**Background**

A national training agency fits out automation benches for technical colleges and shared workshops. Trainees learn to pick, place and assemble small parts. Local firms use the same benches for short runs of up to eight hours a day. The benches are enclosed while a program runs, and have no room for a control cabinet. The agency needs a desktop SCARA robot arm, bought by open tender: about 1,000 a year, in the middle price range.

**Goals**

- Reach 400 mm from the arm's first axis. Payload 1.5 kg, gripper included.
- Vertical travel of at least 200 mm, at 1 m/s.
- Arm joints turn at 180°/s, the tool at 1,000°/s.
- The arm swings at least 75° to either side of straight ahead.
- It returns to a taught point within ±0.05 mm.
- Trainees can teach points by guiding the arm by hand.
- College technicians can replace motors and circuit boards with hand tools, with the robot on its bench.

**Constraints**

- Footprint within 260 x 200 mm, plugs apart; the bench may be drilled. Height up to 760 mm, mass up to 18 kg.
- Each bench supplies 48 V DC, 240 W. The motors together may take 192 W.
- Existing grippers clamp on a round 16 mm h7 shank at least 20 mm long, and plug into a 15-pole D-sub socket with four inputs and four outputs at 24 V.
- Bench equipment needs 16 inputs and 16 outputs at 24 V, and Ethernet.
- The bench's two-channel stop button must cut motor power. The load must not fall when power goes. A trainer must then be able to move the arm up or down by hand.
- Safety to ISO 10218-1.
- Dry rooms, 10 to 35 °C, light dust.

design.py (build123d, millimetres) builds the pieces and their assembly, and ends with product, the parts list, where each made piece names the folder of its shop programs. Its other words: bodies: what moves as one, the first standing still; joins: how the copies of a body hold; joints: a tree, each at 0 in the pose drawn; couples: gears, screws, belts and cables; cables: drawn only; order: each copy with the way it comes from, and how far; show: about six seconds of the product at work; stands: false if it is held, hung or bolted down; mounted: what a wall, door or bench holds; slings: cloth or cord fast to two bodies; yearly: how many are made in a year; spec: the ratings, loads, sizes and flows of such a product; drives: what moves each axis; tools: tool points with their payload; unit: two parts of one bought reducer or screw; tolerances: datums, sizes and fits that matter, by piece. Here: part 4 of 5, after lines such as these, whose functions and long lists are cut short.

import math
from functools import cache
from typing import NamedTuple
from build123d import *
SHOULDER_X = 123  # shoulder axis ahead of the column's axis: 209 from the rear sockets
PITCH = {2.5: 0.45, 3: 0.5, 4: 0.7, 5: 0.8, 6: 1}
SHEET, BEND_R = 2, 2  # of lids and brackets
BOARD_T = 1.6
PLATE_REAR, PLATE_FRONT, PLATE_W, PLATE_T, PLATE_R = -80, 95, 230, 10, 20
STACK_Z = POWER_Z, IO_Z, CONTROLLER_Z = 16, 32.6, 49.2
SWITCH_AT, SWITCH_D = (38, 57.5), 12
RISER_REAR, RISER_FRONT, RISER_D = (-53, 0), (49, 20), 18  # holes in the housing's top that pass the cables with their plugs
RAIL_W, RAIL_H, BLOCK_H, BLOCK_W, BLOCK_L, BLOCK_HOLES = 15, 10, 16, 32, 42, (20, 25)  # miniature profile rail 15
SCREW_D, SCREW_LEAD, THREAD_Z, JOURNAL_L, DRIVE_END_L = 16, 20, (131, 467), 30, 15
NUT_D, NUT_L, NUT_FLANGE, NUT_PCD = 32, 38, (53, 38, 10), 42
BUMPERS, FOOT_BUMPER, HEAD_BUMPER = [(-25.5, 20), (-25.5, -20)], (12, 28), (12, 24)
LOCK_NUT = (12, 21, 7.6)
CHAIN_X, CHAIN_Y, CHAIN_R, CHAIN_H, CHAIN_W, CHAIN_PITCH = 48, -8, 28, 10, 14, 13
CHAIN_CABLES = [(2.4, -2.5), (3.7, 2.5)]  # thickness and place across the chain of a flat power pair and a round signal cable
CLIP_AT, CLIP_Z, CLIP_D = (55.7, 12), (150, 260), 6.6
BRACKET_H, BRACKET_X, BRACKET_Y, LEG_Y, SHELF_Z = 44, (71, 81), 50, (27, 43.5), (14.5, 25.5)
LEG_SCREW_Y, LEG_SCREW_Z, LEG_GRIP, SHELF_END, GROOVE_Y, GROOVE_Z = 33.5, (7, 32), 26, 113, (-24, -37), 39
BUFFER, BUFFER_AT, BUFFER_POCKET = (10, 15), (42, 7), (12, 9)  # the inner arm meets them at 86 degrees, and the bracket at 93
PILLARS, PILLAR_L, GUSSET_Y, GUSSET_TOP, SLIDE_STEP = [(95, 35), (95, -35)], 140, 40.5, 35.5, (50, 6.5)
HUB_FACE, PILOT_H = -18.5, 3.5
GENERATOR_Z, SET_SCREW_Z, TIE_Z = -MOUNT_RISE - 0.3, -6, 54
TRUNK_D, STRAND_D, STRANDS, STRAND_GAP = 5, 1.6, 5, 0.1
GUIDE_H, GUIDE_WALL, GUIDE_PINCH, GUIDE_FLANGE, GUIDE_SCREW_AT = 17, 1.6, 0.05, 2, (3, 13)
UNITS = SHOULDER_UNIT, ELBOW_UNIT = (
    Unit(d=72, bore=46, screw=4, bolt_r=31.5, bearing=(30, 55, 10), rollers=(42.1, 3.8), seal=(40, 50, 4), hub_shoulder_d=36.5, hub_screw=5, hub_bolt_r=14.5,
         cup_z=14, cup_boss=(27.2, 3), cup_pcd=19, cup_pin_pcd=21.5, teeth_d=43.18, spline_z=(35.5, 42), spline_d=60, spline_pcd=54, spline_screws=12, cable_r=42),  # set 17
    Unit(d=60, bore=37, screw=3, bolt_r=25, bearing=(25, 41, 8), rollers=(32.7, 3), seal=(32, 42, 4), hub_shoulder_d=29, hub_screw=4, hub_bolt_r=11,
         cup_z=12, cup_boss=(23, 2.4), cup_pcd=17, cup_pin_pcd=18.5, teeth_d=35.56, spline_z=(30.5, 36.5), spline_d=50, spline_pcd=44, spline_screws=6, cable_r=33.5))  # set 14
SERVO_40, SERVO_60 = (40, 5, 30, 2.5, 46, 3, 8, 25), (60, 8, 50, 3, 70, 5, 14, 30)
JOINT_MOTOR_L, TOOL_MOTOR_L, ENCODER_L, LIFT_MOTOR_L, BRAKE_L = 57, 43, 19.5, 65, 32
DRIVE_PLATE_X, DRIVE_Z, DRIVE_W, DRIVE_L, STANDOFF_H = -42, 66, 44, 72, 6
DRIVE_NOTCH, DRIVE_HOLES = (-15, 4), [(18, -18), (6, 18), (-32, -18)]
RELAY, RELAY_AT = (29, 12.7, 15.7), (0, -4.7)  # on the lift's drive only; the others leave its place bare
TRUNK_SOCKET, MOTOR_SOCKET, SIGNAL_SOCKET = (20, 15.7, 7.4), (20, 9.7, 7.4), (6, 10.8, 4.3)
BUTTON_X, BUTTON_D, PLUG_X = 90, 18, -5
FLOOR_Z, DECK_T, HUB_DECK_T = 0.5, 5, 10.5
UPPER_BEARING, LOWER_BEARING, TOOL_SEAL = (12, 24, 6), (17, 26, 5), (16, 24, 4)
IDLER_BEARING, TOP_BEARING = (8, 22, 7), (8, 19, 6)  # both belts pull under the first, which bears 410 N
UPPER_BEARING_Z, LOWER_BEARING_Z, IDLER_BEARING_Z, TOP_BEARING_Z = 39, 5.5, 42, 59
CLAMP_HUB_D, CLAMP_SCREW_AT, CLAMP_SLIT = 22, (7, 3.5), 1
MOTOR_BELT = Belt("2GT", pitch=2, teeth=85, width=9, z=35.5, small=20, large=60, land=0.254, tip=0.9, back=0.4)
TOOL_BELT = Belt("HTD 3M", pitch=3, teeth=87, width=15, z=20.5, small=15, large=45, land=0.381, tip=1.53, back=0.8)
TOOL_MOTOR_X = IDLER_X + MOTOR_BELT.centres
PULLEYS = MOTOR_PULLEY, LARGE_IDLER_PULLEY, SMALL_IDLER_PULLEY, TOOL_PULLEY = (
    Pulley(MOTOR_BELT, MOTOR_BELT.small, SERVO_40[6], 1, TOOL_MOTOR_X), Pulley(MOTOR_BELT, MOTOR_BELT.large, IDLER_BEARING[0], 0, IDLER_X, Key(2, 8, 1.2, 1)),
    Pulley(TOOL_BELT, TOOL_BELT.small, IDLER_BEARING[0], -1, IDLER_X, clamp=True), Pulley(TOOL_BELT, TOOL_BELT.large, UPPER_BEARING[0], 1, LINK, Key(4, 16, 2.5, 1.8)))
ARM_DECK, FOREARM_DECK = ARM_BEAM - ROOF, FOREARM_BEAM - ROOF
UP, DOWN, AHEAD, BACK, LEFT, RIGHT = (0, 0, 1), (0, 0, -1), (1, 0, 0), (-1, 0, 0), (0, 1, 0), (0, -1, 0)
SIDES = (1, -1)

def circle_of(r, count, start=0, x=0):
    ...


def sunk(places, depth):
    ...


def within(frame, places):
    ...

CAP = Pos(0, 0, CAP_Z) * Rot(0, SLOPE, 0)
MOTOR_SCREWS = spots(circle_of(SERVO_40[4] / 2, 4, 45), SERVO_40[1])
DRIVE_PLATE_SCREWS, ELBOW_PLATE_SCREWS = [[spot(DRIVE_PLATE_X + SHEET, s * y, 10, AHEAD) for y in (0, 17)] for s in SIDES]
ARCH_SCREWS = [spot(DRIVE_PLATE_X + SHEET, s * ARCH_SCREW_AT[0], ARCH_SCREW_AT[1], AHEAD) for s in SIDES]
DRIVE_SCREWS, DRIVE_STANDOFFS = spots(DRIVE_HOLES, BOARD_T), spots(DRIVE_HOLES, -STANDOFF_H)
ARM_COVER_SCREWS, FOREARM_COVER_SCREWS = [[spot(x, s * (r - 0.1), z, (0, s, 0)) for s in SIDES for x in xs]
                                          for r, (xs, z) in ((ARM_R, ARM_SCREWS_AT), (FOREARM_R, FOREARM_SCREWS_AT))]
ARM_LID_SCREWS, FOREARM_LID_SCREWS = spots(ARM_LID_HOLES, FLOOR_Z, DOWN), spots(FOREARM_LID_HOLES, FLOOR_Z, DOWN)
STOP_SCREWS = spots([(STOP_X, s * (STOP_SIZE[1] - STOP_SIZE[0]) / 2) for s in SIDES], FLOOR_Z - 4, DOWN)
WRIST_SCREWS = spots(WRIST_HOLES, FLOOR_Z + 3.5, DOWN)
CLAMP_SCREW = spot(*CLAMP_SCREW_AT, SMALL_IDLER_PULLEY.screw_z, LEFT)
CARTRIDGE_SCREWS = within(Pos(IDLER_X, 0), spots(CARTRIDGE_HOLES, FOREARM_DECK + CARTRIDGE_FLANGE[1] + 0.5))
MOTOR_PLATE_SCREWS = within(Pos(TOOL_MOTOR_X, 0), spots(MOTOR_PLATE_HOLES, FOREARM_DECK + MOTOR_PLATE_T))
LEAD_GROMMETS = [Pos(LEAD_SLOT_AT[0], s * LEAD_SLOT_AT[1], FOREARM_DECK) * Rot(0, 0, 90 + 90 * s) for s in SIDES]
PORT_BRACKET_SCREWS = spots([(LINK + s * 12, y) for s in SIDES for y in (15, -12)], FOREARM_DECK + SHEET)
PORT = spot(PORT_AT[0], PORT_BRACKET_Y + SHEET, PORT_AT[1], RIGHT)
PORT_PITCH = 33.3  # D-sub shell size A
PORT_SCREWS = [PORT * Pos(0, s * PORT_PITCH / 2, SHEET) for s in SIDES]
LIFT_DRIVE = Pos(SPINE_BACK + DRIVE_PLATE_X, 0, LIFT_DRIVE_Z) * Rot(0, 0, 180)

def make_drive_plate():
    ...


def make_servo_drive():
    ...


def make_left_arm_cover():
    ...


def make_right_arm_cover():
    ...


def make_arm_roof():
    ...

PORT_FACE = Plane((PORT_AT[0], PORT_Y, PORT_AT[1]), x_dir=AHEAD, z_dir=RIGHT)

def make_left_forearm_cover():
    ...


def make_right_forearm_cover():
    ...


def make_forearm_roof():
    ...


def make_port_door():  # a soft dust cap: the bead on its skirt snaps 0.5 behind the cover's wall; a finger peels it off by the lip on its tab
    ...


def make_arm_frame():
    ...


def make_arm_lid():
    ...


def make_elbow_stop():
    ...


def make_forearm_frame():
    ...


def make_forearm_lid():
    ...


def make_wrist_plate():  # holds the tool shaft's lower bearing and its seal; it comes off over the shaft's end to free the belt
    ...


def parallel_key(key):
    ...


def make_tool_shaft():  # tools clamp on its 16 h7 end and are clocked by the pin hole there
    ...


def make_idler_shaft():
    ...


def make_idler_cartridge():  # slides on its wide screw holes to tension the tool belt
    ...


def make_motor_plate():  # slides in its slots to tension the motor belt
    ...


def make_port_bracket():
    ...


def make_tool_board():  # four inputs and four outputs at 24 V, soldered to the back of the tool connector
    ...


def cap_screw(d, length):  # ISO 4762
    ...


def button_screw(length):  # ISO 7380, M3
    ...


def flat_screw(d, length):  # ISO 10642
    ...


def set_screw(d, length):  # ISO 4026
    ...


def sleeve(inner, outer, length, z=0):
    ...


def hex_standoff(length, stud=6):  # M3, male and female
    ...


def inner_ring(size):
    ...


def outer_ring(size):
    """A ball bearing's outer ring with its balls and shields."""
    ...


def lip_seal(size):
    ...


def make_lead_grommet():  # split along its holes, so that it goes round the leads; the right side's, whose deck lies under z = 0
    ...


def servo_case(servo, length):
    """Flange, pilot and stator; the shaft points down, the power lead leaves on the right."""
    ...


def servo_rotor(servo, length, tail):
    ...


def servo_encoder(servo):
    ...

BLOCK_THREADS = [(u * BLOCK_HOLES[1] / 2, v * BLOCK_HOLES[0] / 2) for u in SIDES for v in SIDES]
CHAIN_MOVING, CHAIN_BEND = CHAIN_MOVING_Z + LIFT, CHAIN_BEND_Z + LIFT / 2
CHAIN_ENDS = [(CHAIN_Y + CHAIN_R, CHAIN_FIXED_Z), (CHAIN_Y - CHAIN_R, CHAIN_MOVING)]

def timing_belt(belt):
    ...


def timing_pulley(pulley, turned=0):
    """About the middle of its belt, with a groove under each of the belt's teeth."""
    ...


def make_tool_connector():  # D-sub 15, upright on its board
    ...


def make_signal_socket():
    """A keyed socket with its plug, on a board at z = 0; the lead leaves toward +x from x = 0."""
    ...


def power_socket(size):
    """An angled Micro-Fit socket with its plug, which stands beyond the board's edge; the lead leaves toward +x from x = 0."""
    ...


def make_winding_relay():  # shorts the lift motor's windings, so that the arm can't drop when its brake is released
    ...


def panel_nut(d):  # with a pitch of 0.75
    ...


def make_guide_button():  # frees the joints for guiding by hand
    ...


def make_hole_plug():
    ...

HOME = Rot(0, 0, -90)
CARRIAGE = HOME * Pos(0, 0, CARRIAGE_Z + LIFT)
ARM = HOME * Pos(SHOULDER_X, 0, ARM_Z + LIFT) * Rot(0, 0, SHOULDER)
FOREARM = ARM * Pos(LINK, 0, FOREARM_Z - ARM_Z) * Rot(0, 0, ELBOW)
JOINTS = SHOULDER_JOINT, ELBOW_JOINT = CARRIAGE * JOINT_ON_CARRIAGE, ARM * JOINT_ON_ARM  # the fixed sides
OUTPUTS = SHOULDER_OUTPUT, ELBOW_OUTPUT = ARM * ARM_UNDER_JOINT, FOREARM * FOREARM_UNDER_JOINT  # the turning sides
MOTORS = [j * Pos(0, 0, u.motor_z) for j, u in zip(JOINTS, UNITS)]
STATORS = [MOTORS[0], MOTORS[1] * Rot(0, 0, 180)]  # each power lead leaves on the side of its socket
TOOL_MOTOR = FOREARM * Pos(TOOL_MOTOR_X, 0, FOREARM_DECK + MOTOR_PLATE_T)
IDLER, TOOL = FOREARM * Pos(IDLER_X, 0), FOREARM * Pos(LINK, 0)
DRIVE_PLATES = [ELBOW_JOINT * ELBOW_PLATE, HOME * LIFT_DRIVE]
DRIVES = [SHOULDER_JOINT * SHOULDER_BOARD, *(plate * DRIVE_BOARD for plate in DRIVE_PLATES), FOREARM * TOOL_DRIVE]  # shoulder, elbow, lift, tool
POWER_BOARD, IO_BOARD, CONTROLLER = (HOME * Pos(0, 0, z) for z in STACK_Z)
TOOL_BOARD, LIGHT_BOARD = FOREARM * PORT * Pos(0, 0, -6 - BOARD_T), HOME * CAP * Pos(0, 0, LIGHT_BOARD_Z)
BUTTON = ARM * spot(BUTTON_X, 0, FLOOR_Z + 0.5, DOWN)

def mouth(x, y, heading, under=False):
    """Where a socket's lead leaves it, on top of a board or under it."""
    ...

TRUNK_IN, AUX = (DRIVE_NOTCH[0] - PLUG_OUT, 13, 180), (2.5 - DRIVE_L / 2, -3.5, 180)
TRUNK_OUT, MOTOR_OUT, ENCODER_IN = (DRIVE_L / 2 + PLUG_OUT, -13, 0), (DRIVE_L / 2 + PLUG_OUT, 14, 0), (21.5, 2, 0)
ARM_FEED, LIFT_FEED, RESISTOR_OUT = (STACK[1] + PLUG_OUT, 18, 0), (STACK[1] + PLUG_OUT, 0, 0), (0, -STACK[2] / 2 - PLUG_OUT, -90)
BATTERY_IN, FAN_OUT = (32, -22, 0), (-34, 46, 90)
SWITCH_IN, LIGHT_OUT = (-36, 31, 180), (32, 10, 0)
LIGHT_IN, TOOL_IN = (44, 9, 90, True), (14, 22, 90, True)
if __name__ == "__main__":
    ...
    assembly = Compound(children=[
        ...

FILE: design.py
        *[f * make_drive_plate() for f in DRIVE_PLATES],  # Drive plate
        *[p * cap_screw(3, 6) for p in within(SHOULDER_JOINT, ARCH_SCREWS) + within(ELBOW_JOINT, ELBOW_PLATE_SCREWS) + within(HOME * LIFT_DRIVE, DRIVE_PLATE_SCREWS)],  # Drive plate screw
        *[d * p * sleeve(3, 4.2, STANDOFF_H) for d in DRIVES for p in DRIVE_STANDOFFS],  # Clinch standoff
        *[d * make_servo_drive() for d in DRIVES],  # Servo drive
        *[d * p * button_screw(6) for d in DRIVES for p in DRIVE_SCREWS],  # Drive screw
        *[d * mouth(*m) * power_socket(TRUNK_SOCKET) for d in DRIVES for m in (TRUNK_IN, TRUNK_OUT)],  # Trunk socket
        *[POWER_BOARD * mouth(*m) * power_socket(TRUNK_SOCKET) for m in (ARM_FEED, LIFT_FEED)],  # Trunk socket
        *[d * mouth(*MOTOR_OUT) * power_socket(MOTOR_SOCKET) for d in DRIVES],  # Motor socket
        POWER_BOARD * mouth(*RESISTOR_OUT) * power_socket(MOTOR_SOCKET),  # Motor socket-5
        DRIVES[2] * Pos(*RELAY_AT, BOARD_T) * make_winding_relay(),  # Winding relay-1
        *[d * mouth(*m) * make_signal_socket() for d in DRIVES for m in (ENCODER_IN, AUX)],  # Signal socket
        *[POWER_BOARD * mouth(*m) * make_signal_socket() for m in (BATTERY_IN, FAN_OUT)],  # Signal socket
        *[CONTROLLER * mouth(*m) * make_signal_socket() for m in (SWITCH_IN, LIGHT_OUT)],  # Signal socket
        *[b * mouth(*m) * make_signal_socket() for b, m in ((LIGHT_BOARD, LIGHT_IN), (TOOL_BOARD, TOOL_IN))],  # Signal socket
        # Inner arm
        ARM * make_arm_frame(),  # Arm frame-1
        ARM * make_left_arm_cover(),  # Left arm cover-1
        ARM * make_right_arm_cover(),  # Right arm cover-1
        ARM * make_arm_roof(),  # Arm roof-1
        *[p * flat_screw(2.5, 6) for p in within(ARM, ARM_COVER_SCREWS) + within(FOREARM, FOREARM_COVER_SCREWS)],  # Cover screw
        ARM * make_arm_lid(),  # Arm lid-1
        *[p * flat_screw(2.5, 8) for p in within(ARM, ARM_LID_SCREWS) + within(FOREARM, FOREARM_LID_SCREWS)],  # Lid screw
        ARM * make_elbow_stop(),  # Elbow stop-1
        *[ARM * p * cap_screw(4, 12) for p in STOP_SCREWS],  # Stop screw
        BUTTON * make_guide_button(),  # Guide button-1
        BUTTON * Pos(0, 0, 0.5 - SHEET) * panel_nut(SWITCH_D),  # Switch nut-2
        # Forearm and tool drive
        FOREARM * make_forearm_frame(),  # Forearm frame-1
        *[FOREARM * p * make_lead_grommet() for p in LEAD_GROMMETS],  # Lead grommet
        FOREARM * make_left_forearm_cover(),  # Left forearm cover-1
        FOREARM * make_right_forearm_cover(),  # Right forearm cover-1
        FOREARM * make_forearm_roof(),  # Forearm roof-1
        FOREARM * make_forearm_lid(),  # Forearm lid-1
        FOREARM * Pos(PLUG_X, 0, FLOOR_Z) * make_hole_plug(),  # Hole plug-1
        FOREARM * make_wrist_plate(),  # Wrist plate-1
        *[FOREARM * p * cap_screw(3, 10) for p in WRIST_SCREWS],  # Wrist screw
        TOOL * make_tool_shaft(),  # Tool shaft-1
        TOOL * Pos(0, 0, FLOOR_Z) * lip_seal(TOOL_SEAL),  # Tool seal-1
        TOOL * sleeve(12.1, 15, 3.5, UPPER_BEARING_Z - 3.5),  # Tool shim-1
        TOOL * Pos(0, 0, UPPER_BEARING_Z) * outer_ring(UPPER_BEARING),  # Tool bearing outer ring-1
        TOOL * Pos(0, 0, UPPER_BEARING_Z) * inner_ring(UPPER_BEARING),  # Tool bearing inner ring-1
        TOOL * Pos(0, 0, LOWER_BEARING_Z) * outer_ring(LOWER_BEARING),  # Wrist bearing outer ring-1
        TOOL * Pos(0, 0, LOWER_BEARING_Z) * inner_ring(LOWER_BEARING),  # Wrist bearing inner ring-1
        IDLER * make_idler_cartridge(),  # Idler cartridge-1
        *[FOREARM * p * cap_screw(3, 8) for p in CARTRIDGE_SCREWS],  # Cartridge screw
        *[FOREARM * p * sleeve(3.2, 7, 0.5) for p in sunk(CARTRIDGE_SCREWS, 0.5)],  # Washer
        IDLER * make_idler_shaft(),  # Idler shaft-1
        IDLER * Pos(0, 0, IDLER_BEARING_Z) * outer_ring(IDLER_BEARING),  # Idler bearing outer ring-1
        IDLER * Pos(0, 0, IDLER_BEARING_Z) * inner_ring(IDLER_BEARING),  # Idler bearing inner ring-1
        IDLER * Pos(0, 0, TOP_BEARING_Z) * outer_ring(TOP_BEARING),  # Idler top bearing outer ring-1
        IDLER * Pos(0, 0, TOP_BEARING_Z) * inner_ring(TOP_BEARING),  # Idler top bearing inner ring-1
        IDLER * sleeve(8.1, 10.5, 10, IDLER_BEARING_Z + IDLER_BEARING[2]),  # Idler sleeve-1
        IDLER * sleeve(8.1, 12, 1.5, IDLER_BEARING_Z - 1.5),  # Idler shim-1
        FOREARM * Pos(TOOL_MOTOR_X, 0, MOTOR_BELT.z) * timing_pulley(MOTOR_PULLEY, 180),  # Motor pulley-1
        IDLER * Pos(0, 0, MOTOR_BELT.z) * timing_pulley(LARGE_IDLER_PULLEY, 180),  # Large idler pulley-1
        IDLER * Pos(0, 0, TOOL_BELT.z) * timing_pulley(SMALL_IDLER_PULLEY),  # Small idler pulley-1
        TOOL * Pos(0, 0, TOOL_BELT.z) * timing_pulley(TOOL_PULLEY),  # Tool pulley-1
        *[FOREARM * Pos(p.x, 0) * tip * set_screw(3, 4) for p in PULLEYS for tip in sunk(p.set_screws, -4)],  # Pulley set screw
        IDLER * CLAMP_SCREW * cap_screw(3, 10),  # Pulley clamp screw-1
        IDLER * LARGE_IDLER_PULLEY.key_place * parallel_key(LARGE_IDLER_PULLEY.key),  # Idler key-1
        TOOL * TOOL_PULLEY.key_place * parallel_key(TOOL_PULLEY.key),  # Tool key-1
        FOREARM * Pos(TOOL_MOTOR_X, 0, MOTOR_BELT.z) * Rot(0, 0, 180) * timing_belt(MOTOR_BELT),  # Motor belt-1
        IDLER * Pos(0, 0, TOOL_BELT.z) * timing_belt(TOOL_BELT),  # Tool belt-1
        FOREARM * Pos(TOOL_MOTOR_X, 0, FOREARM_DECK) * make_motor_plate(),  # Motor plate-1
        *[FOREARM * p * cap_screw(3, 10) for p in MOTOR_PLATE_SCREWS],  # Motor plate screw
        TOOL_MOTOR * servo_case(SERVO_40, TOOL_MOTOR_L),  # Tool motor stator-1
        TOOL_MOTOR * servo_rotor(SERVO_40, TOOL_MOTOR_L, 8),  # Tool motor rotor-1
        TOOL_MOTOR * Pos(0, 0, TOOL_MOTOR_L) * servo_encoder(SERVO_40),  # Tool motor encoder-1

        *[TOOL_MOTOR * p * cap_screw(3, 8) for p in MOTOR_SCREWS],  # Tool motor screw
        FOREARM * make_port_bracket(),  # Port bracket-1
        *[FOREARM * p * button_screw(8) for p in PORT_BRACKET_SCREWS],  # Port bracket screw
        FOREARM * PORT * make_tool_connector(),  # Tool connector-1
        *[FOREARM * p * hex_standoff(4) for p in PORT_SCREWS],  # Jack post
        TOOL_BOARD * make_tool_board(),  # Tool board-1
        FOREARM * Location(PORT_FACE) * make_port_door(),  # Port door-1
    ])


# ---------------------------------------------------------------- the product
def each(name, last, first=1):
    return [f"{name}-{k}" for k in range(first, last + 1)]


def nth(name, k, count):
    """The k-th set of so many copies."""
    return each(name, k * count, (k - 1) * count + 1)


def point(frame, *xyz):
    return [round(v, 3) for v in (frame * Pos(*xyz)).position]


def heading(frame, way):
    return [round(v, 5) for v in (frame * Pos(*Vector(way).normalized())).position - frame.position]


def put(copies, way=None, travel=30, frame=HOME):
    step = {"put": [copies] if isinstance(copies, str) else copies}
    return {**step, "from": heading(frame, way), "travel": travel} if way else step


def group(name, *steps):
    return {"group": name, "steps": list(steps)}


def rings(bearing, k):
    return [f"{bearing} outer ring-{k}", f"{bearing} inner ring-{k}"]


def own(k, name):
    """The name of a piece that comes in one size for the shoulder (k = 1) and in another for the elbow."""
    return f"Shoulder {name.lower()}" if k == 1 else name


def made(name, material, finish, **more):
    return {name: {"folder": name.lower().replace(" ", "_"), "material": material, "finish": finish, **more}}


def bought(name, material, finish, grams, *threads):
    return {"bought": name, "material": material, "finish": finish, "grams": grams, **({"threads": list(threads)} if threads else {})}


def thread(male, d, pitch, start, end):
    return {"male": male, "d": d, "pitch": pitch, "from": list(start), "to": list(end)}


def standoff(length, grams):
    return bought(f"hexagon standoff M3 x {length}, male and female", "brass", "nickel", grams,
                  thread(True, 3, 0.5, (0, 0, 0), (0, 0, -6)), thread(False, 3, 0.5, (0, 0, length), (0, 0, max(length - 9, 0.7))))


def pulley_piece(pulley, grams):
    z, r, outside = pulley.screw_z - pulley.belt.z, pulley.bore / 2, round(pulley.hub_r, 1)
    if pulley.clamp:
        x = CLAMP_SCREW_AT[0]
        hub, holes = "a slit clamp hub", [((x, -CLAMP_SLIT / 2, z), (x, -round(math.sqrt(outside**2 - x**2), 1), z))]
    else:
        hub, holes = "a keyway and " * bool(pulley.key) + "two set screws", [((0, r, z), (0, outside, z)), ((-r, 0, z), (-outside, 0, z))]
    return bought(f"timing pulley {pulley.belt.profile} with {hub}, {pulley.teeth} teeth, for a {pulley.belt.width} mm belt, bore {pulley.bore}", "aluminium", BARE, grams,
                  *(thread(False, 3, PITCH[3], *ends) for ends in holes))


ALLOY, PLASTIC, STEEL_SHEET, ALLOY_SHEET = "aluminium 6061-T6", "PC-ABS", "galvanised steel DX51D", "aluminium 5052-H32"
WHITE, BLACK, BARE = "white plastic", "black plastic", "aluminium"
REDUCERS = ("strain wave reducer, size 17 cup set with a screw-on wave generator, ratio 50, 16 N m, 34 N m peak",
            "strain wave reducer, size 14 cup set with a screw-on wave generator, ratio 50, 5.4 N m, 18 N m peak")
ROLLERS = ("crossed roller bearing 30 x 55 x 10, split outer ring, 8.36 kN static", "crossed roller bearing 25 x 41 x 8, split outer ring, 3.83 kN static")
BALL_SCREW = f"ball screw and nut 16 x 20, thread {THREAD_Z[1] - THREAD_Z[0]} long, 7 kN"
GUIDE = "profile rail 15 x 10 x 400 with two preloaded blocks, black chrome, 4.6 kN each"
LIFT_SERVO = "servo motor 60 flange, 48 V 200 W, 0.64 N m, with spring-applied 24 V brake of 1.3 N m and 17 bit absolute encoder"
JOINT_SERVO = "servo motor 40 flange, 48 V 100 W, 0.32 N m, with 17 bit absolute encoder"
TOOL_SERVO = "servo motor 40 flange, 48 V 50 W, 0.16 N m, with 17 bit absolute encoder"
STANDARD = {
    "ISO4762 M6x16": ["Base screw"], "ISO4762 M6x25": ["Spine screw"],
    "ISO4762 M5x12": ["Support screw", "Nut housing screw"], "ISO4762 M5x16": ["Shoulder hub screw"], "ISO4762 M5x20": ["Lift motor screw"], "ISO4762 M5x35": ["Bracket screw"],
    "ISO4762 M4x12": ["Stop screw"], "ISO4762 M4x14": ["Hub screw", "Shoulder joint screw", "Flexspline screw"], "ISO4762 M4x18": ["Ball nut screw"],
    "ISO4762 M3x6": ["Drive plate screw", "Clip screw"], "ISO4762 M3x8": ["Floor screw", "Cartridge screw", "Tool motor screw", "Adapter end screw"],
    "ISO4762 M3x10": ["Bearing cap screw", "Block screw", "Chain screw", "Wrist screw", "Motor plate screw", "Pillar screw", "Generator screw", "Joint motor screw", "Pulley clamp screw"],
    "ISO4762 M3x12": ["Rail screw", "Joint screw", "Spline screw"], "ISO4762 M2.5x6": ["Guide screw"], "ISO4762 M2.5x16": ["Mount screw"],
    "ISO7380 M3x6": ["Stack screw", "Drive screw"], "ISO7380 M3x16": ["Fan screw"],
    "ISO7380 M3x8": ["Panel screw", "Upper cover screw", "Shell screw", "Cap bracket screw", "Port bracket screw"],
    "ISO10642 M3x16": ["Strip screw"], "ISO10642 M2.5x6": ["Cover screw"], "ISO10642 M2.5x8": ["Lid screw"],
    "ISO4026 M3x4": ["Pulley set screw"], "ISO4026 M3x6": ["Adapter set screw"],
    "TAPPING 2.9x9.5": ["Cap screw"], "TAPPING 2.9x13": ["Light screw"], "ISO2338 3x8": ["Dowel"], "ISO2338 3x12": ["Flexspline pin"],
    "ISO10511 M3": ["Fan nut"], "ISO7089 M3": ["Washer"], "DIN6799 8": ["Retaining clip"], "INSERT M3x6": ["Insert"], "STANDOFF M3x6": ["Clinch standoff"], "ORING 34x1": ["O-ring"],
    "BEARING 6000": ["Foot bearing outer ring", "Foot bearing inner ring"], "BEARING 6901": ["Tool bearing outer ring", "Tool bearing inner ring"],
    "BEARING 6803": ["Wrist bearing outer ring", "Wrist bearing inner ring"], "BEARING 608": ["Idler bearing outer ring", "Idler bearing inner ring"],
    "BEARING 698": ["Idler top bearing outer ring", "Idler top bearing inner ring"],
}


def unit_pieces(k, ring_grams, reducer_grams, shim_grams):
    """The pieces that a joint unit has in its own size."""
    unit = UNITS[k - 1]
    return {
        **made(own(k, "Joint housing"), ALLOY, BARE), **made(own(k, "Motor mount"), ALLOY, BARE), **made(own(k, "Drive plate"), ALLOY_SHEET, BARE),
        **made(own(k, "Output hub"), "steel C45", "steel"), **made(own(k, "Clamp ring"), "alloy steel 42CrMo4", "steel"),
        **{own(k, f"Roller bearing {side} ring"): bought(ROLLERS[k - 1], "bearing steel", "bright steel", grams) for side, grams in zip(("outer", "inner"), ring_grams)},
        own(k, "Circular spline"): bought(REDUCERS[k - 1], "cast iron", "grey steel", reducer_grams[0]),
        own(k, "Flexspline"): bought(REDUCERS[k - 1], "alloy steel", "bright steel", reducer_grams[1]),
        own(k, "Wave generator"): bought(REDUCERS[k - 1], "bearing steel", "bright steel", reducer_grams[2]),
        own(k, "Joint shim"): bought(f"bearing shim {unit.bore} x {unit.bearing[1] - 0.2}, 0.1 to 0.3 in steps of 0.02", "steel", "steel", 0.5),
        own(k, "Hub shim"): bought(f"bearing shim {unit.bearing[0]} x {unit.hub_shoulder_d}, 0.1 to 0.3 in steps of 0.01", "steel", "steel", shim_grams),
        own(k, "Joint seal"): bought("rotary shaft seal {} x {} x {}, nbr".format(*unit.seal), "rubber", "black rubber", 4)}


PIECES = {
    **made("Base plate", ALLOY, "black paint"), **made("Base housing", "aluminium A356", "black paint"), **made("Rear panel", "stainless steel 304", "stainless steel"),
    **made("Fan bracket", STEEL_SHEET, "zinc steel"), **made("Spine", "aluminium 6063-T6", "black paint"), **made("Slot strip", "aluminium 6063-T6", "black paint"),
    **made("Foot support", ALLOY, "black paint"), **made("Head support", ALLOY, "black paint"), **made("Bearing cap", ALLOY, BARE), **made("Motor shelf", ALLOY, BARE),
    **made("Left shell", PLASTIC, WHITE, inside="black paint"), **made("Right shell", PLASTIC, WHITE, inside="black paint"),  # the front opening shows their insides
    **made("Upper cover", PLASTIC, BLACK), **made("Cap", PLASTIC, BLACK),
    **made("Light guide", "PC", "#2a5cff plastic"), **made("Cap bracket", ALLOY_SHEET, BARE),
    **made("Carriage plate", ALLOY, "black paint"), **made("Nut housing", ALLOY, BARE), **made("Shoulder bracket", ALLOY, "black paint"), **made("Shoulder cover", PLASTIC, WHITE),
    **unit_pieces(1, (71, 49), (72, 30, 48), 0.53), **unit_pieces(2, (25, 25), (45, 18, 27), 0.27), **made("Generator adapter", "steel C45", "steel"), **made("Trunk guide", "acetal (POM)", BLACK),
    **{k: v for name in ("Left arm cover", "Right arm cover", "Arm roof", "Left forearm cover", "Right forearm cover", "Forearm roof") for k, v in made(name, PLASTIC, WHITE).items()},
    **made("Arm frame", ALLOY, BARE), **made("Arm lid", ALLOY_SHEET, "white paint"), **made("Elbow stop", "acetal (POM)", BLACK),
    **made("Forearm frame", ALLOY, BARE), **made("Forearm lid", ALLOY_SHEET, "white paint"), **made("Wrist plate", ALLOY, "white paint"),
    **made("Tool shaft", "alloy steel 42CrMo4", "blackened steel"), **made("Idler shaft", "steel C45", "steel"), **made("Idler cartridge", ALLOY, BARE),
    **made("Motor plate", "mild steel S235", "zinc steel"), **made("Port bracket", "stainless steel 304", "stainless steel"), **made("Port door", "TPE", WHITE),
    **{k: v for name in ("Power board", "IO board", "Controller board", "Servo drive", "Light board", "Tool board") for k, v in made(name, "FR4", "green plastic").items()},
    **{name: {"bought": size} for size, names in STANDARD.items() for name in names},
    "Short standoff": standoff(POWER_Z - PLATE_T, 1.3), "Long standoff": standoff(15, 3), "Jack post": standoff(4, 1), "Pillar": standoff(PILLAR_L, 27),
    "Rail": bought(GUIDE, "bearing steel", "blackened steel", 424),
    "Guide block": bought(GUIDE, "bearing steel", "blackened steel", 59, *(thread(False, 3, 0.5, (x, y, BLOCK_H), (x, y, BLOCK_H - 4)) for x, y in BLOCK_THREADS)),
    "Ball screw": bought(BALL_SCREW, "bearing steel", "bright steel", 515, thread(True, SCREW_D, SCREW_LEAD, (0, 0, THREAD_Z[0]), (0, 0, THREAD_Z[1])),
                         thread(True, 12, 1, (0, 0, THREAD_Z[1] + 16), (0, 0, THREAD_Z[1] + JOURNAL_L))),
    "Ball nut": bought(BALL_SCREW, "bearing steel", "grey steel", 228, thread(False, SCREW_D, SCREW_LEAD, (0, 0, -NUT_FLANGE[2]), (0, 0, NUT_L - NUT_FLANGE[2]))),
    "Head bearing outer ring": bought("angular contact ball bearing 7001, 12 x 28 x 8", "bearing steel", "bright steel", 15),
    "Head bearing inner ring": bought("angular contact ball bearing 7001, 12 x 28 x 8", "bearing steel", "bright steel", 7),
    "Nut spacer": bought("spacer ring 12 x 16 x 2", "steel", "steel", 1.4),
    "Idler sleeve": bought("spacer sleeve 8 x 10.5 x 10", "steel", "steel", 2.8), "Idler shim": bought("shim ring 8 x 12 x 1.5", "steel", "steel", 0.7),
    "Tool shim": bought("shim ring 12 x 15, 3.3 to 3.7 thick in steps of 0.02", "steel", "steel", 1.7),
    **{name: bought(f"urethane bumper {d} x {h} with M4 stud, Shore A {shore}", "rubber", "black rubber", grams, thread(True, 4, 0.7, (0, 0, 0), (0, 0, -6)))
       for name, (d, h), shore, grams in (("Foot bumper", FOOT_BUMPER, 70, 5), ("Head bumper", HEAD_BUMPER, 70, 4.5), ("Shoulder buffer", BUFFER, 95, 2.5))},
    "Lock nut": bought("self-locking bearing nut GUK M12 x 1, with nylon ring", "steel", "zinc steel", 10, thread(False, 12, 1, (0, 0, 0), (0, 0, LOCK_NUT[2]))),
    "Coupling": bought("beam coupling with clamp hubs 30 x 31, bores 10 and 14, 3 N m", "aluminium", BARE, 48),
    "Lift motor stator": bought(LIFT_SERVO, "steel", "black paint", 800), "Lift motor rotor": bought(LIFT_SERVO, "steel", "bright steel", 290),
    "Lift motor brake": bought(LIFT_SERVO, "steel", "dark grey paint", 420), "Lift motor encoder": bought(LIFT_SERVO, "plastic", BLACK, 70),
    "Joint motor stator": bought(JOINT_SERVO, "steel", "black paint", 345), "Joint motor encoder": bought(JOINT_SERVO, "plastic", BLACK, 30),
    "Joint motor rotor": bought(JOINT_SERVO, "steel", "bright steel", 105, thread(False, 3, 0.5, (0, 0, -SERVO_40[7]), (0, 0, SERVO_40[6] - SERVO_40[7]))),
    "Tool motor stator": bought(TOOL_SERVO, "steel", "black paint", 245), "Tool motor rotor": bought(TOOL_SERVO, "steel", "bright steel", 75),
    "Tool motor encoder": bought(TOOL_SERVO, "plastic", BLACK, 30),
    "Tool seal": bought("rotary shaft seal 16 x 24 x 4, nbr", "rubber", "black rubber", 2),
    **{name: pulley_piece(p, grams) for name, p, grams in zip(("Motor pulley", "Large idler pulley", "Small idler pulley", "Tool pulley"), PULLEYS, (6, 28, 11, 59))},
    **{name: bought(f"parallel key DIN6885 A {key.size} x {key.size} x {key.length}", "steel C45", "bright steel", grams)
       for name, key, grams in (("Idler key", LARGE_IDLER_PULLEY.key, 0.25), ("Tool key", TOOL_PULLEY.key, 1.9))},
    **{name: {**bought(f"timing belt {b.profile}, round tooth, pitch {b.pitch}, {b.width} wide, endless, {b.pitch * b.teeth} long, {b.teeth} teeth", "rubber", "black rubber", grams), "flexible": True}
       for name, b, grams in (("Motor belt", MOTOR_BELT, 2), ("Tool belt", TOOL_BELT, 9))},
    "Cable chain": bought(f"cable drag chain 7 x 10 inside, bend radius {CHAIN_R}, links that snap open, end brackets with strain relief", "nylon", BLACK, 32),
    "Trunk clip": bought(f"cable P-clip {CLIP_D}", "nylon", BLACK, 0.8), "Trunk tie": {**bought("cable tie 2.5 x 200", "nylon", BLACK, 0.5), "flexible": True},
    "Fan": bought("axial fan 40 x 40 x 10, 24 V 1.2 W, 11 m3/h", "pbt", BLACK, 15),
    "Braking resistor": bought("aluminium-housed resistor 6.8 ohm 50 W", "aluminium", "brass", 35),
    "Encoder battery": bought("lithium primary cell AA 3.6 V in its holder", "plastic", BLACK, 26),
    "Power switch": bought("panel push button 12, latching, with keyed plug, 48 V 2 A", "stainless steel", "stainless steel", 10, thread(True, 12, 0.75, (0, 0, 0), (0, 0, -16))),
    "Guide button": bought("panel push button 12 with domed head, momentary, with keyed plug, 24 V 1 A", "plastic", "#3a1210 plastic", 6, thread(True, 12, 0.75, (0, 0, 0.5), (0, 0, -10))),
    "Switch nut": bought("panel nut M12 x 0.75", "brass", "nickel", 1, thread(False, 12, 0.75, (0, 0, 0), (0, 0, -2))),
    "Brake release button": bought("panel push button 8, flush, momentary, with keyed plug, 24 V 1 A", "stainless steel", "stainless steel", 4, thread(True, 8, 0.75, (0, 0, 0), (0, 0, -10))),
    "Release nut": bought("panel nut M8 x 0.75", "brass", "nickel", 0.6, thread(False, 8, 0.75, (0, 0, 0), (0, 0, -2))),
    "Riser grommet": bought(f"split cable grommet for a hole of {RISER_D} in a wall of 5", "rubber", "black rubber", 1),
    "Lead grommet": bought("split grommet for a slot of 14 x 8 in a wall of 5, with holes of 3 and 3.5", "rubber", "black rubber", 0.7),
    "Hole plug": bought("hole plug 10, domed", "nylon", BLACK, 0.4),
    "Stacking socket": bought("socket strip 2 x 10, 2.54 pitch, 11 high", "plastic", BLACK, 3),
    "Stacking header": bought("stack-through socket strip 2 x 10, 2.54 pitch, 11 high, with long tails", "plastic", BLACK, 4),
    "Stacking pin strip": bought("pin strip 2 x 10, 2.54 pitch, 2.5 high, with long tails", "plastic", BLACK, 1.5),
    "Winding relay": bought("relay with two changeover contacts of 8 A, 24 V coil", "plastic", BLACK, 13),
    "Supply inlet": bought("pluggable terminal header, 2 poles, 60 V 12 A", "plastic", BLACK, 4), "Stop inlet": bought("pluggable terminal header, 4 poles, 60 V 8 A", "plastic", BLACK, 4),
    "Conveyor socket": bought("D-sub socket, 9 poles, angled", "steel", "nickel", 9), "IO terminal": bought("pluggable terminal header, 2 x 10 poles, 24 V", "plastic", BLACK, 9),
    "Ethernet socket": bought("RJ45 socket with magnetics", "steel", "nickel", 6), "USB socket": bought("USB A socket, upright", "steel", "nickel", 3),
    "Tool connector": bought("D-sub socket, 15 poles, upright, with M3 inserts", "steel", "nickel", 9, *(thread(False, 3, 0.5, (0, s * PORT_PITCH / 2, 0), (0, s * PORT_PITCH / 2, -6)) for s in SIDES)),
    "Trunk socket": bought("keyed socket and plug, 2 x 4 poles, 3 mm pitch, 8.5 A", "plastic", BLACK, 2.5),
    "Motor socket": bought("keyed socket and plug, 2 x 2 poles, 3 mm pitch, high-current contacts, 13 A", "plastic", BLACK, 1.5),
    "Signal socket": bought("keyed socket and plug, 6 poles, 1.25 mm pitch, 1 A", "plastic", WHITE, 0.5),
}


def drive_sockets(k):
    return [*nth("Trunk socket", k, 2), f"Motor socket-{k}", *nth("Signal socket", k, 2)]


SOLDERED = {
    **{f"Servo drive-{k}": drive_sockets(k) for k in range(1, 5)},
    "Servo drive-3": [*drive_sockets(3), "Winding relay-1"],
    "Power board-1": ["Supply inlet-1", "Stop inlet-1", "Conveyor socket-1", *nth("Trunk socket", 5, 2), "Motor socket-5", *nth("Signal socket", 5, 2), "Stacking socket-1"],
    "IO board-1": [*each("IO terminal", 2), "Stacking header-1"],
    "Controller board-1": [*each("Ethernet socket", 2), *each("USB socket", 2), *nth("Signal socket", 6, 2), "Stacking pin strip-1"],
    "Light board-1": ["Signal socket-13"],
    "Tool board-1": ["Tool connector-1", "Signal socket-14"],
}


def spline_screws(k):
    before = SHOULDER_UNIT.spline_screws * (k - 1)
    return each("Spline screw", before + UNITS[k - 1].spline_screws, before + 1)


def joint_fixed(k):
    """What stands still in a joint unit, with its servo drive."""
    sized = ["Joint housing", "Joint seal", "Joint shim", "Roller bearing outer ring", "Circular spline", "Motor mount", "Drive plate"]
    return [*(own(k, n) + "-1" for n in sized), *(f"{n}-{k}" for n in ("O-ring", "Joint motor stator", "Joint motor encoder", "Trunk tie")), *each(own(k, "Joint screw"), 8),
            *spline_screws(k), *nth("Mount screw", k, 4), *nth("Joint motor screw", k, 4), *nth("Drive plate screw", k, 2), *drive_copies(k)]


def drive_copies(k):
    return [f"Servo drive-{k}", *nth("Clinch standoff", k, len(DRIVE_HOLES)), *nth("Drive screw", k, len(DRIVE_HOLES)), *drive_sockets(k)]


def joint_output(k):
    return [*(own(k, n) + "-1" for n in ("Roller bearing inner ring", "Output hub", "Hub shim", "Clamp ring", "Flexspline")), *nth("Trunk guide", k, 2), *nth("Guide screw", k, 2), *nth("Dowel", k + 1, 2),
            *each(own(k, "Hub screw"), 6), *nth("Flexspline screw", k, 6), *nth("Flexspline pin", k, 2)]


def joint_rotor(k):
    return [own(k, "Wave generator-1"), *(f"{n}-{k}" for n in ("Joint motor rotor", "Generator adapter", "Adapter end screw", "Adapter set screw")), *nth("Generator screw", k, 4)]


def cover_copies(link):
    return [f"Left {link} cover-1", f"Right {link} cover-1", f"{link.capitalize()} roof-1"]


BODIES = {
    "frame": ["Base plate-1"],
    "lift screw": ["Ball screw-1", "Foot bearing inner ring-1", "Retaining clip-1", *each("Head bearing inner ring", 2), "Nut spacer-1", "Lock nut-1", "Coupling-1", "Lift motor rotor-1"],
    "carriage": ["Carriage plate-1", *each("Guide block", 4), *each("Block screw", 16), "Ball nut-1", "Nut housing-1", *each("Ball nut screw", 4), *each("Nut housing screw", 4),
                 *each("Chain screw", 4, 3), "Shoulder bracket-1", *each("Bracket screw", 4), *nth("Dowel", 5, 2), *each("Shoulder buffer", 2), "Shoulder cover-1", *each("Insert", 2), *each("Pillar", 2),
                 *each("Pillar screw", 2), *joint_fixed(1)],
    "shoulder rotor": joint_rotor(1),
    "inner arm": ["Arm frame-1", *cover_copies("arm"), *each("Cover screw", 4), "Arm lid-1", *each("Lid screw", 5), "Elbow stop-1", *each("Stop screw", 2), "Guide button-1", "Switch nut-2",
                  *joint_output(1), *joint_fixed(2)],
    "elbow rotor": joint_rotor(2),
    "forearm": ["Forearm frame-1", *each("Lead grommet", 2), *cover_copies("forearm"), *each("Cover screw", 8, 5), "Forearm lid-1", *each("Lid screw", 10, 6), "Hole plug-1", "Wrist plate-1", *each("Wrist screw", 4),
                *nth("Dowel", 4, 2), "Tool seal-1", "Tool bearing outer ring-1", "Wrist bearing outer ring-1", "Idler cartridge-1", *each("Cartridge screw", 4), *each("Washer", 4),
                "Idler bearing outer ring-1", "Idler top bearing outer ring-1", "Motor belt-1", "Tool belt-1", "Motor plate-1", *each("Motor plate screw", 4), "Tool motor stator-1", "Tool motor encoder-1",
                *each("Tool motor screw", 4), "Port bracket-1", *each("Port bracket screw", 4), *each("Jack post", 2), "Tool board-1", *SOLDERED["Tool board-1"], "Port door-1",
                *joint_output(2), *drive_copies(4)],
    "tool rotor": ["Tool motor rotor-1", "Motor pulley-1", *nth("Pulley set screw", 1, 2)],
    "idler": ["Idler shaft-1", "Idler bearing inner ring-1", "Idler top bearing inner ring-1", "Idler sleeve-1", "Idler shim-1", "Idler key-1", "Large idler pulley-1", *nth("Pulley set screw", 2, 2),
              "Small idler pulley-1", "Pulley clamp screw-1"],
    "tool shaft": ["Tool shaft-1", "Tool bearing inner ring-1", "Wrist bearing inner ring-1", "Tool shim-1", "Tool key-1", "Tool pulley-1", *nth("Pulley set screw", 3, 2)],
}
# Dowels, pins, seals and the foot, tool and wrist bearings have their interference from their own tolerances, and are drawn at nominal size
PRESSED = {
    "Base housing-1": each("Dowel", 2), "Ball screw-1": ["Foot bearing inner ring-1"], "Shoulder cover-1": each("Insert", 2),
    "Carriage plate-1": nth("Dowel", 5, 2), "Shoulder bracket-1": ["Shoulder joint seal-1"], "Arm frame-1": ["Joint seal-1"], "Forearm frame-1": nth("Dowel", 4, 2),
    "Tool shaft-1": ["Tool bearing inner ring-1", "Wrist bearing inner ring-1"], "Wrist plate-1": ["Tool seal-1"], "Idler cartridge-1": ["Idler bearing outer ring-1", "Idler top bearing outer ring-1"],
    **{host: nth("Clinch standoff", k, len(DRIVE_HOLES)) for k, host in enumerate(("Shoulder drive plate-1", "Drive plate-1", "Drive plate-2", "Forearm lid-1"), 1)},
    **{own(k, "Output hub-1"): [*nth("Dowel", k + 1, 2), *nth("Flexspline pin", k, 2)] for k in (1, 2)},
}
JOINS = [
    *([copy, host, "press"] for host, copies in PRESSED.items() for copy in copies),
    *([copy, board, "solder"] for board, copies in SOLDERED.items() for copy in copies),
    *([f"Trunk tie-{k}", f"Joint motor stator-{k}", "tie"] for k in (1, 2)), ["Tool bearing outer ring-1", "Forearm frame-1", "glue"],
    ["Coupling-1", "Ball screw-1", "clamp"], ["Coupling-1", "Lift motor rotor-1", "clamp"], ["Small idler pulley-1", "Idler shaft-1", "clamp"],
    ["Hole plug-1", "Forearm lid-1", "snap"], ["Port door-1", "Right forearm cover-1", "snap"],
    *([half, roof, "snap"] for *halves, roof in map(cover_copies, ("arm", "forearm")) for half in halves),
]


def hinge(name, on, moves, frame, limit=None, drawn=0):
    joint = {"name": name, "type": "hinge", "on": on, "moves": moves, "at": point(frame, 0, 0, 0), "axis": list(UP)}
    return {**joint, "range": [-limit - drawn, limit - drawn]} if limit else joint


# ---------------------------------------------------------------- order of assembly
def fitted(board, frame):
    """A board with its sockets, built aside."""
    under = [c for c in SOLDERED[board] if c in ("Signal socket-13", "Signal socket-14")]
    above = [c for c in SOLDERED[board] if c not in under]
    return group(board[:-2] + " " + board[-1], put(board), *(put(copies, way, 20, frame) for copies, way in ((above, UP), (under, DOWN)) if copies))


def drive_steps(k):
    frame = DRIVES[k - 1]
    return [fitted(f"Servo drive-{k}", frame), put(f"@Servo drive {k}", UP, 60, frame), put(nth("Drive screw", k, len(DRIVE_HOLES)), UP, 10, frame)]


def standoff_step(k):
    return put(nth("Clinch standoff", k, len(DRIVE_HOLES)), DOWN, 10, DRIVES[k - 1])


def drive_plate_steps(k):
    """The plate of the elbow's (k = 2) or the lift's drive."""
    frame = (ELBOW_JOINT, HOME * LIFT_DRIVE)[k - 2]
    return [group(f"drive plate {k}", put(f"Drive plate-{k - 1}"), standoff_step(k)),
            put(f"@drive plate {k}", AHEAD, 100, frame), put(nth("Drive plate screw", k, 2), AHEAD, 10, frame)]


def joint_steps(k):
    """The wave generator goes in last, turning, on the motor's shaft."""
    def one(name, *way):
        return put(own(k, name) + "-1", *way)

    return [
        one("Joint seal", DOWN, 15), one("Joint shim", UP, 150),
        group(f"reducer {k}", one("Output hub"), put(nth("Dowel", k + 1, 2), DOWN, 12), put(nth("Flexspline pin", k, 2), UP, 15), one("Hub shim", UP, 20), put(rings(own(k, "Roller bearing"), 1), UP, 20),
              one("Joint housing", UP, 20), one("Clamp ring", UP, 35), one("Flexspline", UP), put(nth("Flexspline screw", k, 6), UP, 45), one("Circular spline", UP, 12),
              put(spline_screws(k), UP, 15)),
        put(f"@reducer {k}", UP, 150), put(each(own(k, "Joint screw"), 8), DOWN, 45),
        group(f"motor {k}", put([f"Joint motor {part}-{k}" for part in ("stator", "rotor", "encoder")]), put(f"Generator adapter-{k}", DOWN), put(f"Adapter end screw-{k}", DOWN, 12),
              put(f"Adapter set screw-{k}", LEFT, 20, JOINTS[k - 1]), group(f"mount {k}", one("Motor mount"), put(f"O-ring-{k}", UP, 10)), put(f"@mount {k}", DOWN, 35),
              put(nth("Joint motor screw", k, 4), UP, 85), one("Wave generator", DOWN, 25), put(nth("Generator screw", k, 4), DOWN, 30)),
        put(f"@motor {k}", UP, 110), put(nth("Mount screw", k, 4), UP, 100)]


def tie_step(k):
    return {"put": [f"Trunk tie-{k}"], "in_place": "tied"}


def guide_steps(k):
    return [group(f"guide {k}", put(f"Trunk guide-{2 * k - 1}"), put(f"Trunk guide-{2 * k}", BACK, 10, OUTPUTS[k - 1])), put(f"@guide {k}", DOWN, 70), put(nth("Guide screw", k, 2), DOWN, 55)]


def set_screw_steps(k, travel):
    return [put(copy, way, travel, FOREARM) for copy, way in zip(nth("Pulley set screw", k, 2), (LEFT, BACK))]


def cover_steps(link, k, frame):
    """The steps for a cover's right half, which brings the roof, and those for its left half."""
    (left, right, roof), screws = cover_copies(link), nth("Cover screw", k, 4)
    return ([group(f"{link} cover", put(right), put(roof, LEFT, 45, frame)), put(f"@{link} cover", RIGHT, 80, frame), put(screws[2:], RIGHT, 10, frame)],
            [put(left, LEFT, 45, frame), put(screws[:2], LEFT, 10, frame)])


ARM_COVER_STEPS, FOREARM_COVER_STEPS = cover_steps("arm", 1, ARM), cover_steps("forearm", 2, FOREARM)
SCREW_STEPS = [
    put(["Ball screw-1", "Ball nut-1"]), put("Nut housing-1", UP, 130), put(each("Ball nut screw", 4), DOWN, 25),
    group("head support", put("Head support-1"), put(each("Head bumper", 2), DOWN, 10), put(rings("Head bearing", 1), UP, 22), put(rings("Head bearing", 2), UP, 15),
          put("Bearing cap-1", UP, 8), put(each("Bearing cap screw", 4), UP, 15)),
    put("@head support", UP, 70), put("Nut spacer-1", UP, 35), put("Lock nut-1", UP, 35), put(rings("Foot bearing", 1), DOWN, 15), put("Retaining clip-1", BACK, 20),
    group("foot support", put("Foot support-1"), put(each("Foot bumper", 2), UP, 10)), put("@foot support", DOWN, 35)]
COLUMN_STEPS = [
    put("Spine-1"), put(each("Rail", 2), AHEAD, 15), put(each("Rail screw", 20), AHEAD, 20),
    group("screw", *SCREW_STEPS), put("@screw", AHEAD, 70), put(each("Support screw", 6), BACK, 15),
    put(["Guide block-1", "Guide block-3"], UP, 270), put(["Guide block-2", "Guide block-4"], UP, 190),
    put("Carriage plate-1", AHEAD, 20), put(nth("Dowel", 5, 2), AHEAD, 12), put(each("Block screw", 16), AHEAD, 20), put(each("Nut housing screw", 4), AHEAD, 20),
    put("Coupling-1", UP, 90), put("Motor shelf-1", UP, 60), put(each("Support screw", 9, 7), BACK, 15),
    put([f"Lift motor {part}-1" for part in ("stator", "rotor", "brake", "encoder")], UP, 80), put(each("Lift motor screw", 4), UP, 130),
    *drive_plate_steps(3), *drive_steps(3)]
FLOOR_STEPS = [
    put("Base plate-1"), put(each("Short standoff", 4), UP, 10),
    fitted("Power board-1", HOME), put("@Power board 1", UP, 20), put(nth("Long standoff", 1, 4), UP, 10),
    fitted("IO board-1", HOME), put("@IO board 1", UP, 20), put(nth("Long standoff", 2, 4), UP, 10),
    fitted("Controller board-1", HOME), put("@Controller board 1", UP, 20), put(each("Stack screw", 4), UP, 10),
    group("fan", put("Fan bracket-1"), put("Fan-1", LEFT, 15), put(each("Fan screw", 4), LEFT, 20), put(each("Fan nut", 4), RIGHT, 8)),
    put("@fan", UP, 60), put("Braking resistor-1", UP, 60), put(each("Floor screw", 4), UP, 20)]
CAP_STEPS = [
    put("Cap-1"), put("Light guide-1", AHEAD, 60, HOME * CAP),
    fitted("Light board-1", LIGHT_BOARD), put("@Light board 1", DOWN, 30, HOME * CAP), put(each("Light screw", 2), DOWN, 35, HOME * CAP),
    put("Cap bracket-1", DOWN, 15, HOME * CAP), put(each("Cap screw", 3), DOWN, 15, HOME * CAP)]
# The tool shim is chosen so that the wrist plate takes the play out of the tool shaft's two bearings.
FOREARM_STEPS = [
    put("Forearm frame-1"), put(nth("Dowel", 4, 2), DOWN, 15),
    group("tool motor", put("Motor plate-1"), put([f"Tool motor {part}-1" for part in ("stator", "rotor", "encoder")], UP), put(each("Tool motor screw", 4), UP, 70),
          put("Motor pulley-1", DOWN), *set_screw_steps(1, 10)),
    put("@tool motor", UP), put(each("Motor plate screw", 4), UP, 80),
    group("idler", put("Idler cartridge-1"), put(rings("Idler bearing", 1), DOWN, 10), put("Idler sleeve-1", UP), put(rings("Idler top bearing", 1), UP, 10), put("Idler shaft-1", UP, 70),
          put("Idler shim-1", DOWN, 45), put("Idler key-1", LEFT, 10, FOREARM)),
    put("@idler", UP, 50), put(each("Washer", 4), UP, 25), put(each("Cartridge screw", 4), UP, 25),
    put("Large idler pulley-1", DOWN, 45), *set_screw_steps(2, 30), {"put": ["Motor belt-1"], "in_place": "wound"},
    group("tool shaft", put("Tool shaft-1"), put("Tool key-1", LEFT, 10, FOREARM), put("Tool pulley-1", UP, 40), *set_screw_steps(3, 10), put("Tool shim-1", UP, 15),
          put(rings("Tool bearing", 1), UP, 12), put(rings("Wrist bearing", 1), DOWN, 40)), put("@tool shaft", DOWN, 55),
    group("tool belt", put("Small idler pulley-1"), put("Pulley clamp screw-1", LEFT, 15, FOREARM), {"put": ["Tool belt-1"], "in_place": "wound"}), put("@tool belt", DOWN, 55),
    group("wrist", put("Wrist plate-1"), put("Tool seal-1", DOWN, 8)), put("@wrist", DOWN, 40), put(each("Wrist screw", 4), DOWN, 15),
    put("Port bracket-1", UP, 20), put(each("Port bracket screw", 4), UP, 12),
    fitted("Tool board-1", TOOL_BOARD), put("@Tool board 1", LEFT, 50, FOREARM), put(each("Jack post", 2), RIGHT, 10, FOREARM), put(each("Lead grommet", 2), UP, 10)]

# Screws and set screws that clamp metal go in with medium threadlocker; those of reducers and hubs are of class 12.9. Screws whose heads bear on PC-ABS or on the
# light guide get none: they have a nylon patch, and those of the arm covers take 0.1 N m.
# The flexspline screws take 4.5 N m, which the clamp ring passes straight into the hub's face.
# Each joint's trunk is plugged into its inner drive, and its free plug is dropped through the next link's slot as the two links meet. The guide's halves are closed on the strands
# at their mark and screwed in from below. Leads to the base's boards, the rear panel and the lids have loops, and are plugged before these close.
# For service all covers, lids and the door come off in place: an arm cover's halves are drawn off sideways, two screws each. That bares the screws of cartridge and motor plate,
# by which the belts are slackened and tensioned, and the key holes for the pulleys. The tool belt is then changed from below, without the lid and the wrist plate.
# To set a zero anew, a pin of 3 goes through the link's frame into the link above, a gauge is pinned to tool shaft and wrist plate, and the lift is run gently onto its head bumpers.
ORDER = [
    put("Base housing-1"), put(each("Dowel", 2), UP, 15), put(each("Riser grommet", 2), UP, 15), put("Encoder battery-1", UP), put(each("Floor screw", 6, 5), UP),
    group("column", *COLUMN_STEPS), put("@column", UP), put(each("Spine screw", 4), DOWN, 80),
    group("floor", *FLOOR_STEPS), put("@floor", DOWN, 60), put(each("Base screw", 4), DOWN, 25),
    group("panel", put("Rear panel-1"), put("Power switch-1", BACK, 25), put("Switch nut-1", AHEAD, 25), put("Brake release button-1", BACK, 25), put("Release nut-1", AHEAD, 25)),
    put("@panel", BACK), put(each("Panel screw", 4), BACK, 12),
    group("strip", put("Slot strip-1"), put("Cable chain-1", BACK), put(each("Chain screw", 2), BACK, 14), put(each("Trunk clip", 2), BACK, 15), put(each("Clip screw", 2), BACK, 12)),
    put("@strip", AHEAD, 40), put(each("Strip screw", 2), AHEAD, 20), put(each("Chain screw", 4, 3), AHEAD, 30),
    group("cap", *CAP_STEPS), put("@cap", UP, 120), put(each("Cap bracket screw", 2), LEFT, 12), put(each("Cap bracket screw", 4, 3), RIGHT, 12),
    put("Upper cover-1", AHEAD, 70), put(each("Upper cover screw", 4), AHEAD, 50),
    put("Shoulder bracket-1", AHEAD, 40), put(each("Bracket screw", 4), AHEAD, 50), put(each("Shoulder buffer", 2), AHEAD, 25), *joint_steps(1),
    group("shoulder drive", put("Shoulder drive plate-1"), standoff_step(1), *drive_steps(1)),
    put("@shoulder drive", UP, 130), put(each("Drive plate screw", 2), AHEAD, 10),
    group("inner arm", put("Arm frame-1"), put("Elbow stop-1", DOWN, 10), put(each("Stop screw", 2), DOWN, 20), *drive_plate_steps(2), *joint_steps(2), *drive_steps(2), tie_step(2),
          *ARM_COVER_STEPS[0]),
    put("@inner arm", DOWN, 15), put(each("Shoulder hub screw", 6), DOWN, 35), *guide_steps(1), tie_step(1),
    group("shoulder cover", put("Shoulder cover-1"), put(each("Insert", 2), DOWN, 165), put(each("Pillar", 2), DOWN, 165)),
    put("@shoulder cover", UP, 300), put(each("Pillar screw", 2), DOWN, 70),
    group("arm lid", put("Arm lid-1"), put("Guide button-1", DOWN, 15), put("Switch nut-2", UP, 15)), put("@arm lid", DOWN, 20), put(each("Lid screw", 5), DOWN, 12),
    group("forearm", *FOREARM_STEPS), put("@forearm", DOWN, 15), put(each("Hub screw", 6), DOWN, 55), *guide_steps(2), *ARM_COVER_STEPS[1],
    group("forearm lid", put("Forearm lid-1"), standoff_step(4), put("Hole plug-1", DOWN, 10), *drive_steps(4)),
    put("@forearm lid", DOWN, 25), put(each("Lid screw", 10, 6), DOWN, 12), *FOREARM_COVER_STEPS[0], *FOREARM_COVER_STEPS[1], put("Port door-1", RIGHT, 10, FOREARM),
    put("Left shell-1", LEFT, 80), put(each("Shell screw", 5), LEFT, 15), put("Right shell-1", RIGHT, 80), put(each("Shell screw", 10, 6), RIGHT, 15)]


# ---------------------------------------------------------------- cables
BEND, TIE_X = 3.05, SERVO_40[0] / 2 + STRAND_D / 2  # a fixed bend's radius in diameters; where the ties hold the trunk's strands
ROW_BEND, CORE_D, CORE_BEND = 9, 1.3, 7  # a fixed bend's radius in the row of strands; a joint motor's four loose cores, and theirs


def route(r, *runs):
    """Stations round the corners of runs, each (body, frame, corners), bent at radius r."""
    corners = [(body, Vector(point(frame, *p))) for body, frame, *points in runs for p in points]
    ways = [(b - a).normalized() for (_, a), (_, b) in zip(corners, corners[1:])]
    stations = [(*corners[0], ways[0])]
    for (body, at), into, out in zip(corners[1:], ways, ways[1:]):
        half = math.radians(into.get_angle(out)) / 2
        crown = (body, at + (out - into) * r * math.tan(half / 2) / (2 * math.cos(half)), (into + out).normalized())
        ends = [(body, at + way * s * r * math.tan(half), way) for way, s in ((into, -1), (out, 1))]
        stations += [crown] if half < 0.1 else ends if half < 0.4 else [ends[0], crown, ends[1]]
    return [*stations, (*corners[-1], ways[-1])]


def cable(d, stations, finish="black rubber"):
    apart = [stations[0], *(b for a, b in zip(stations, stations[1:]) if (b[1] - a[1]).length > 0.5)]
    return {"d": d, "finish": finish, "through": [[body, [round(v, 2) for v in at], [round(v, 3) for v in way]] for body, at, way in apart]}


def lead(d, *runs, **finish):
    return cable(d, route(BEND * d, *runs), **finish)


def leaving(body, board, socket, straight, size=TRUNK_SOCKET, aside=0):
    """The straight run out of a socket's plug."""
    return body, board * mouth(*socket), (0, aside, size[2] / 2), (straight, aside, size[2] / 2)


def entering(*plug):
    body, frame, end, corner = leaving(*plug)
    return body, frame, corner, end


def laid_flat(stations, start, end):
    """Adds to each station the direction across a flat row and its twist a millimetre. It twists gently from the y axis of the frame start to that of end."""
    carried, lengths, goal = [Vector(heading(start, LEFT))], [0], Vector(heading(end, LEFT))
    for (_, before, _), (_, at, way) in zip(stations, stations[1:]):
        carried.append((carried[-1] - way * way.dot(carried[-1])).normalized())
        lengths.append(lengths[-1] + (at - before).length)
    twist, wave = math.atan(way.cross(carried[-1]).dot(goal) / carried[-1].dot(goal)) / 2, math.pi / lengths[-1]
    turns = [(twist * (1 - math.cos(wave * s)), twist * wave * math.sin(wave * s)) for s in lengths]
    return [(*station, side * math.cos(a) + station[2].cross(side) * math.sin(a), rate) for station, side, (a, rate) in zip(stations, carried, turns)]


def flat_row(d, count, stations):
    """Loose strands side by side."""
    sides = [stations[0][3]]
    for *_, side, _ in stations[1:]:
        sides.append(side * math.copysign(1, side.dot(sides[-1])))
    return [cable(d, [(body, at + side * y, (way + way.cross(side) * rate * y).normalized()) for (body, at, way, _, rate), side in zip(stations, sides)])
            for y in ((k - (count - 1) / 2) * (d + STRAND_GAP) for k in range(count))]


def joint_leads(k, body):
    """A joint motor's cores, and its encoder's lead."""
    board, outlet, rise = (MOTORS[k].inverse() * DRIVES[k]).position.Z, JOINT_MOTOR_L + 12.5, 8.5
    cores = route(CORE_BEND, leaving(body, DRIVES[k], MOTOR_OUT, rise), (body, STATORS[k], (0, -23, board + MOTOR_OUT[0] + rise - 5), (0, -23, JOINT_MOTOR_L - 5)))
    return [*flat_row(CORE_D, 4, laid_flat(cores, DRIVES[k], STATORS[k] * Rot(0, 0, 90))),
            lead(3, leaving(body, DRIVES[k], ENCODER_IN, outlet - board - ENCODER_IN[0], SIGNAL_SOCKET), (body, MOTORS[k], (-22, 0, outlet)))]


def ogee(run, rise, t):
    """The shares of run and rise at t along two equal arcs that begin and end upright."""
    whole = 2 * math.atan2(abs(run), rise)
    turned = 2 * whole * min(t, 1 - t)
    shares = (1 - math.cos(turned)) / (1 - math.cos(whole)) / 2, math.sin(turned) / math.sin(whole) / 2
    return shares if t < 0.5 else (1 - shares[0], 1 - shares[1])


def joint_trunk(k, fixed, moving, rise, corners, angle, bow, crest, *onward):
    """From a joint's drive to the tie on its motor. From there the greased strands hang in a bow, 125 long, to the guide on the next link, and bend at no less than 10 diameters."""
    unit, frame = UNITS[k], JOINTS[k]
    top, low, r = unit.motor_z + TIE_Z, HUB_FACE + PILOT_H + GUIDE_H, unit.cable_r
    ends = [(TIE_X, 0, top), (r, bow, crest), (r, angle, low)]

    def bowed(t):
        (r0, a0, z0), (r1, a1, z1) = ends[:2] if t < 1 else ends[1:]
        aside, down = ogee(math.hypot(r1 - r0, math.radians(a1 - a0) * (r0 + r1) / 2), z0 - z1, t % 1)
        return Vector(point(frame, *circle_of(r0 + (r1 - r0) * aside, 1, a0 + (a1 - a0) * aside)[0], z0 + (z1 - z0) * down))

    above = route(ROW_BEND, leaving(fixed, DRIVES[k], TRUNK_OUT, rise), (fixed, frame, *corners, (TIE_X, 0, top)))
    slack = []
    for t in (n / 6 for n in range(1, 12)):
        at, way = bowed(t), (bowed(t + 0.01) - bowed(t - 0.01)).normalized()
        outward = Vector(at.X - frame.position.X, at.Y - frame.position.Y)
        slack.append((fixed if t < 1 else moving, at, way, way.cross(outward).normalized(), 0))
    guide = (moving, OUTPUTS[k], (r, 0, low), (r, 0, HUB_FACE + PILOT_H - DECK_T - GUIDE_FLANGE))
    below = route(ROW_BEND, (*guide[:2], guide[3]), *onward)
    return flat_row(STRAND_D, STRANDS, laid_flat(above, DRIVES[k], frame) + slack + laid_flat(route(ROW_BEND, guide), OUTPUTS[k], OUTPUTS[k]) + laid_flat(below, OUTPUTS[k], DRIVES[2 * k + 1]))


def arm_trunk(d, across):
    """One of the two cables from the power board to the shoulder: a loop in the base, the strip's clips, the chain, and the bracket's groove."""
    (fixed_y, fixed_z), (moving_y, moving_z) = CHAIN_ENDS
    s, x, r = math.copysign(1, across), CHAIN_X + across, BEND * CHAIN_CABLES[1][0]
    riser, clip, groove_y = (RISER_FRONT[0] + across, RISER_FRONT[1]), (CLIP_AT[0] + s * (CLIP_D - d) / 2, CLIP_AT[1]), sum(GROOVE_Y) / 2 - across
    groove_z, socket_x = GROOVE_Z + 2.5, SHOULDER_X + DRIVE_PLATE_X + STANDOFF_H + BOARD_T + TRUNK_SOCKET[2] / 2
    loop_x = ARM_FEED[0] + 14.5 + across
    below = route(r, leaving("frame", POWER_BOARD, ARM_FEED, loop_x - ARM_FEED[0], TRUNK_SOCKET, -2 * s),
                  ("frame", HOME, (loop_x, 72, 21.3), (loop_x, 72, 47), (*riser, 47), (*riser, 95), (*clip, CLIP_Z[0] - 15), (*clip, CLIP_Z[1] + 15), (x, fixed_y, fixed_z - 15), (x, fixed_y, fixed_z)))
    rolling = route(CHAIN_R, ("frame", HOME, (x, fixed_y, fixed_z)), ("carriage", HOME, *((x, y, CHAIN_BEND + CHAIN_R) for y in (fixed_y, moving_y)), (x, moving_y, moving_z)))
    beyond = route(r, ("carriage", HOME, (x, moving_y, moving_z)),
                   ("carriage", CARRIAGE, (x, moving_y, 68), (x, groove_y, groove_z), (BRACKET_X[1] - 6, groove_y, groove_z), (socket_x, -2 * s - 28, groove_z), (socket_x, -2 * s - 28, 75.6 + 1.4 * s)),
                   entering("carriage", DRIVES[0], TRUNK_IN, 8.4 - 1.4 * s, TRUNK_SOCKET, -2 * s))
    return cable(d, below + rolling + beyond)
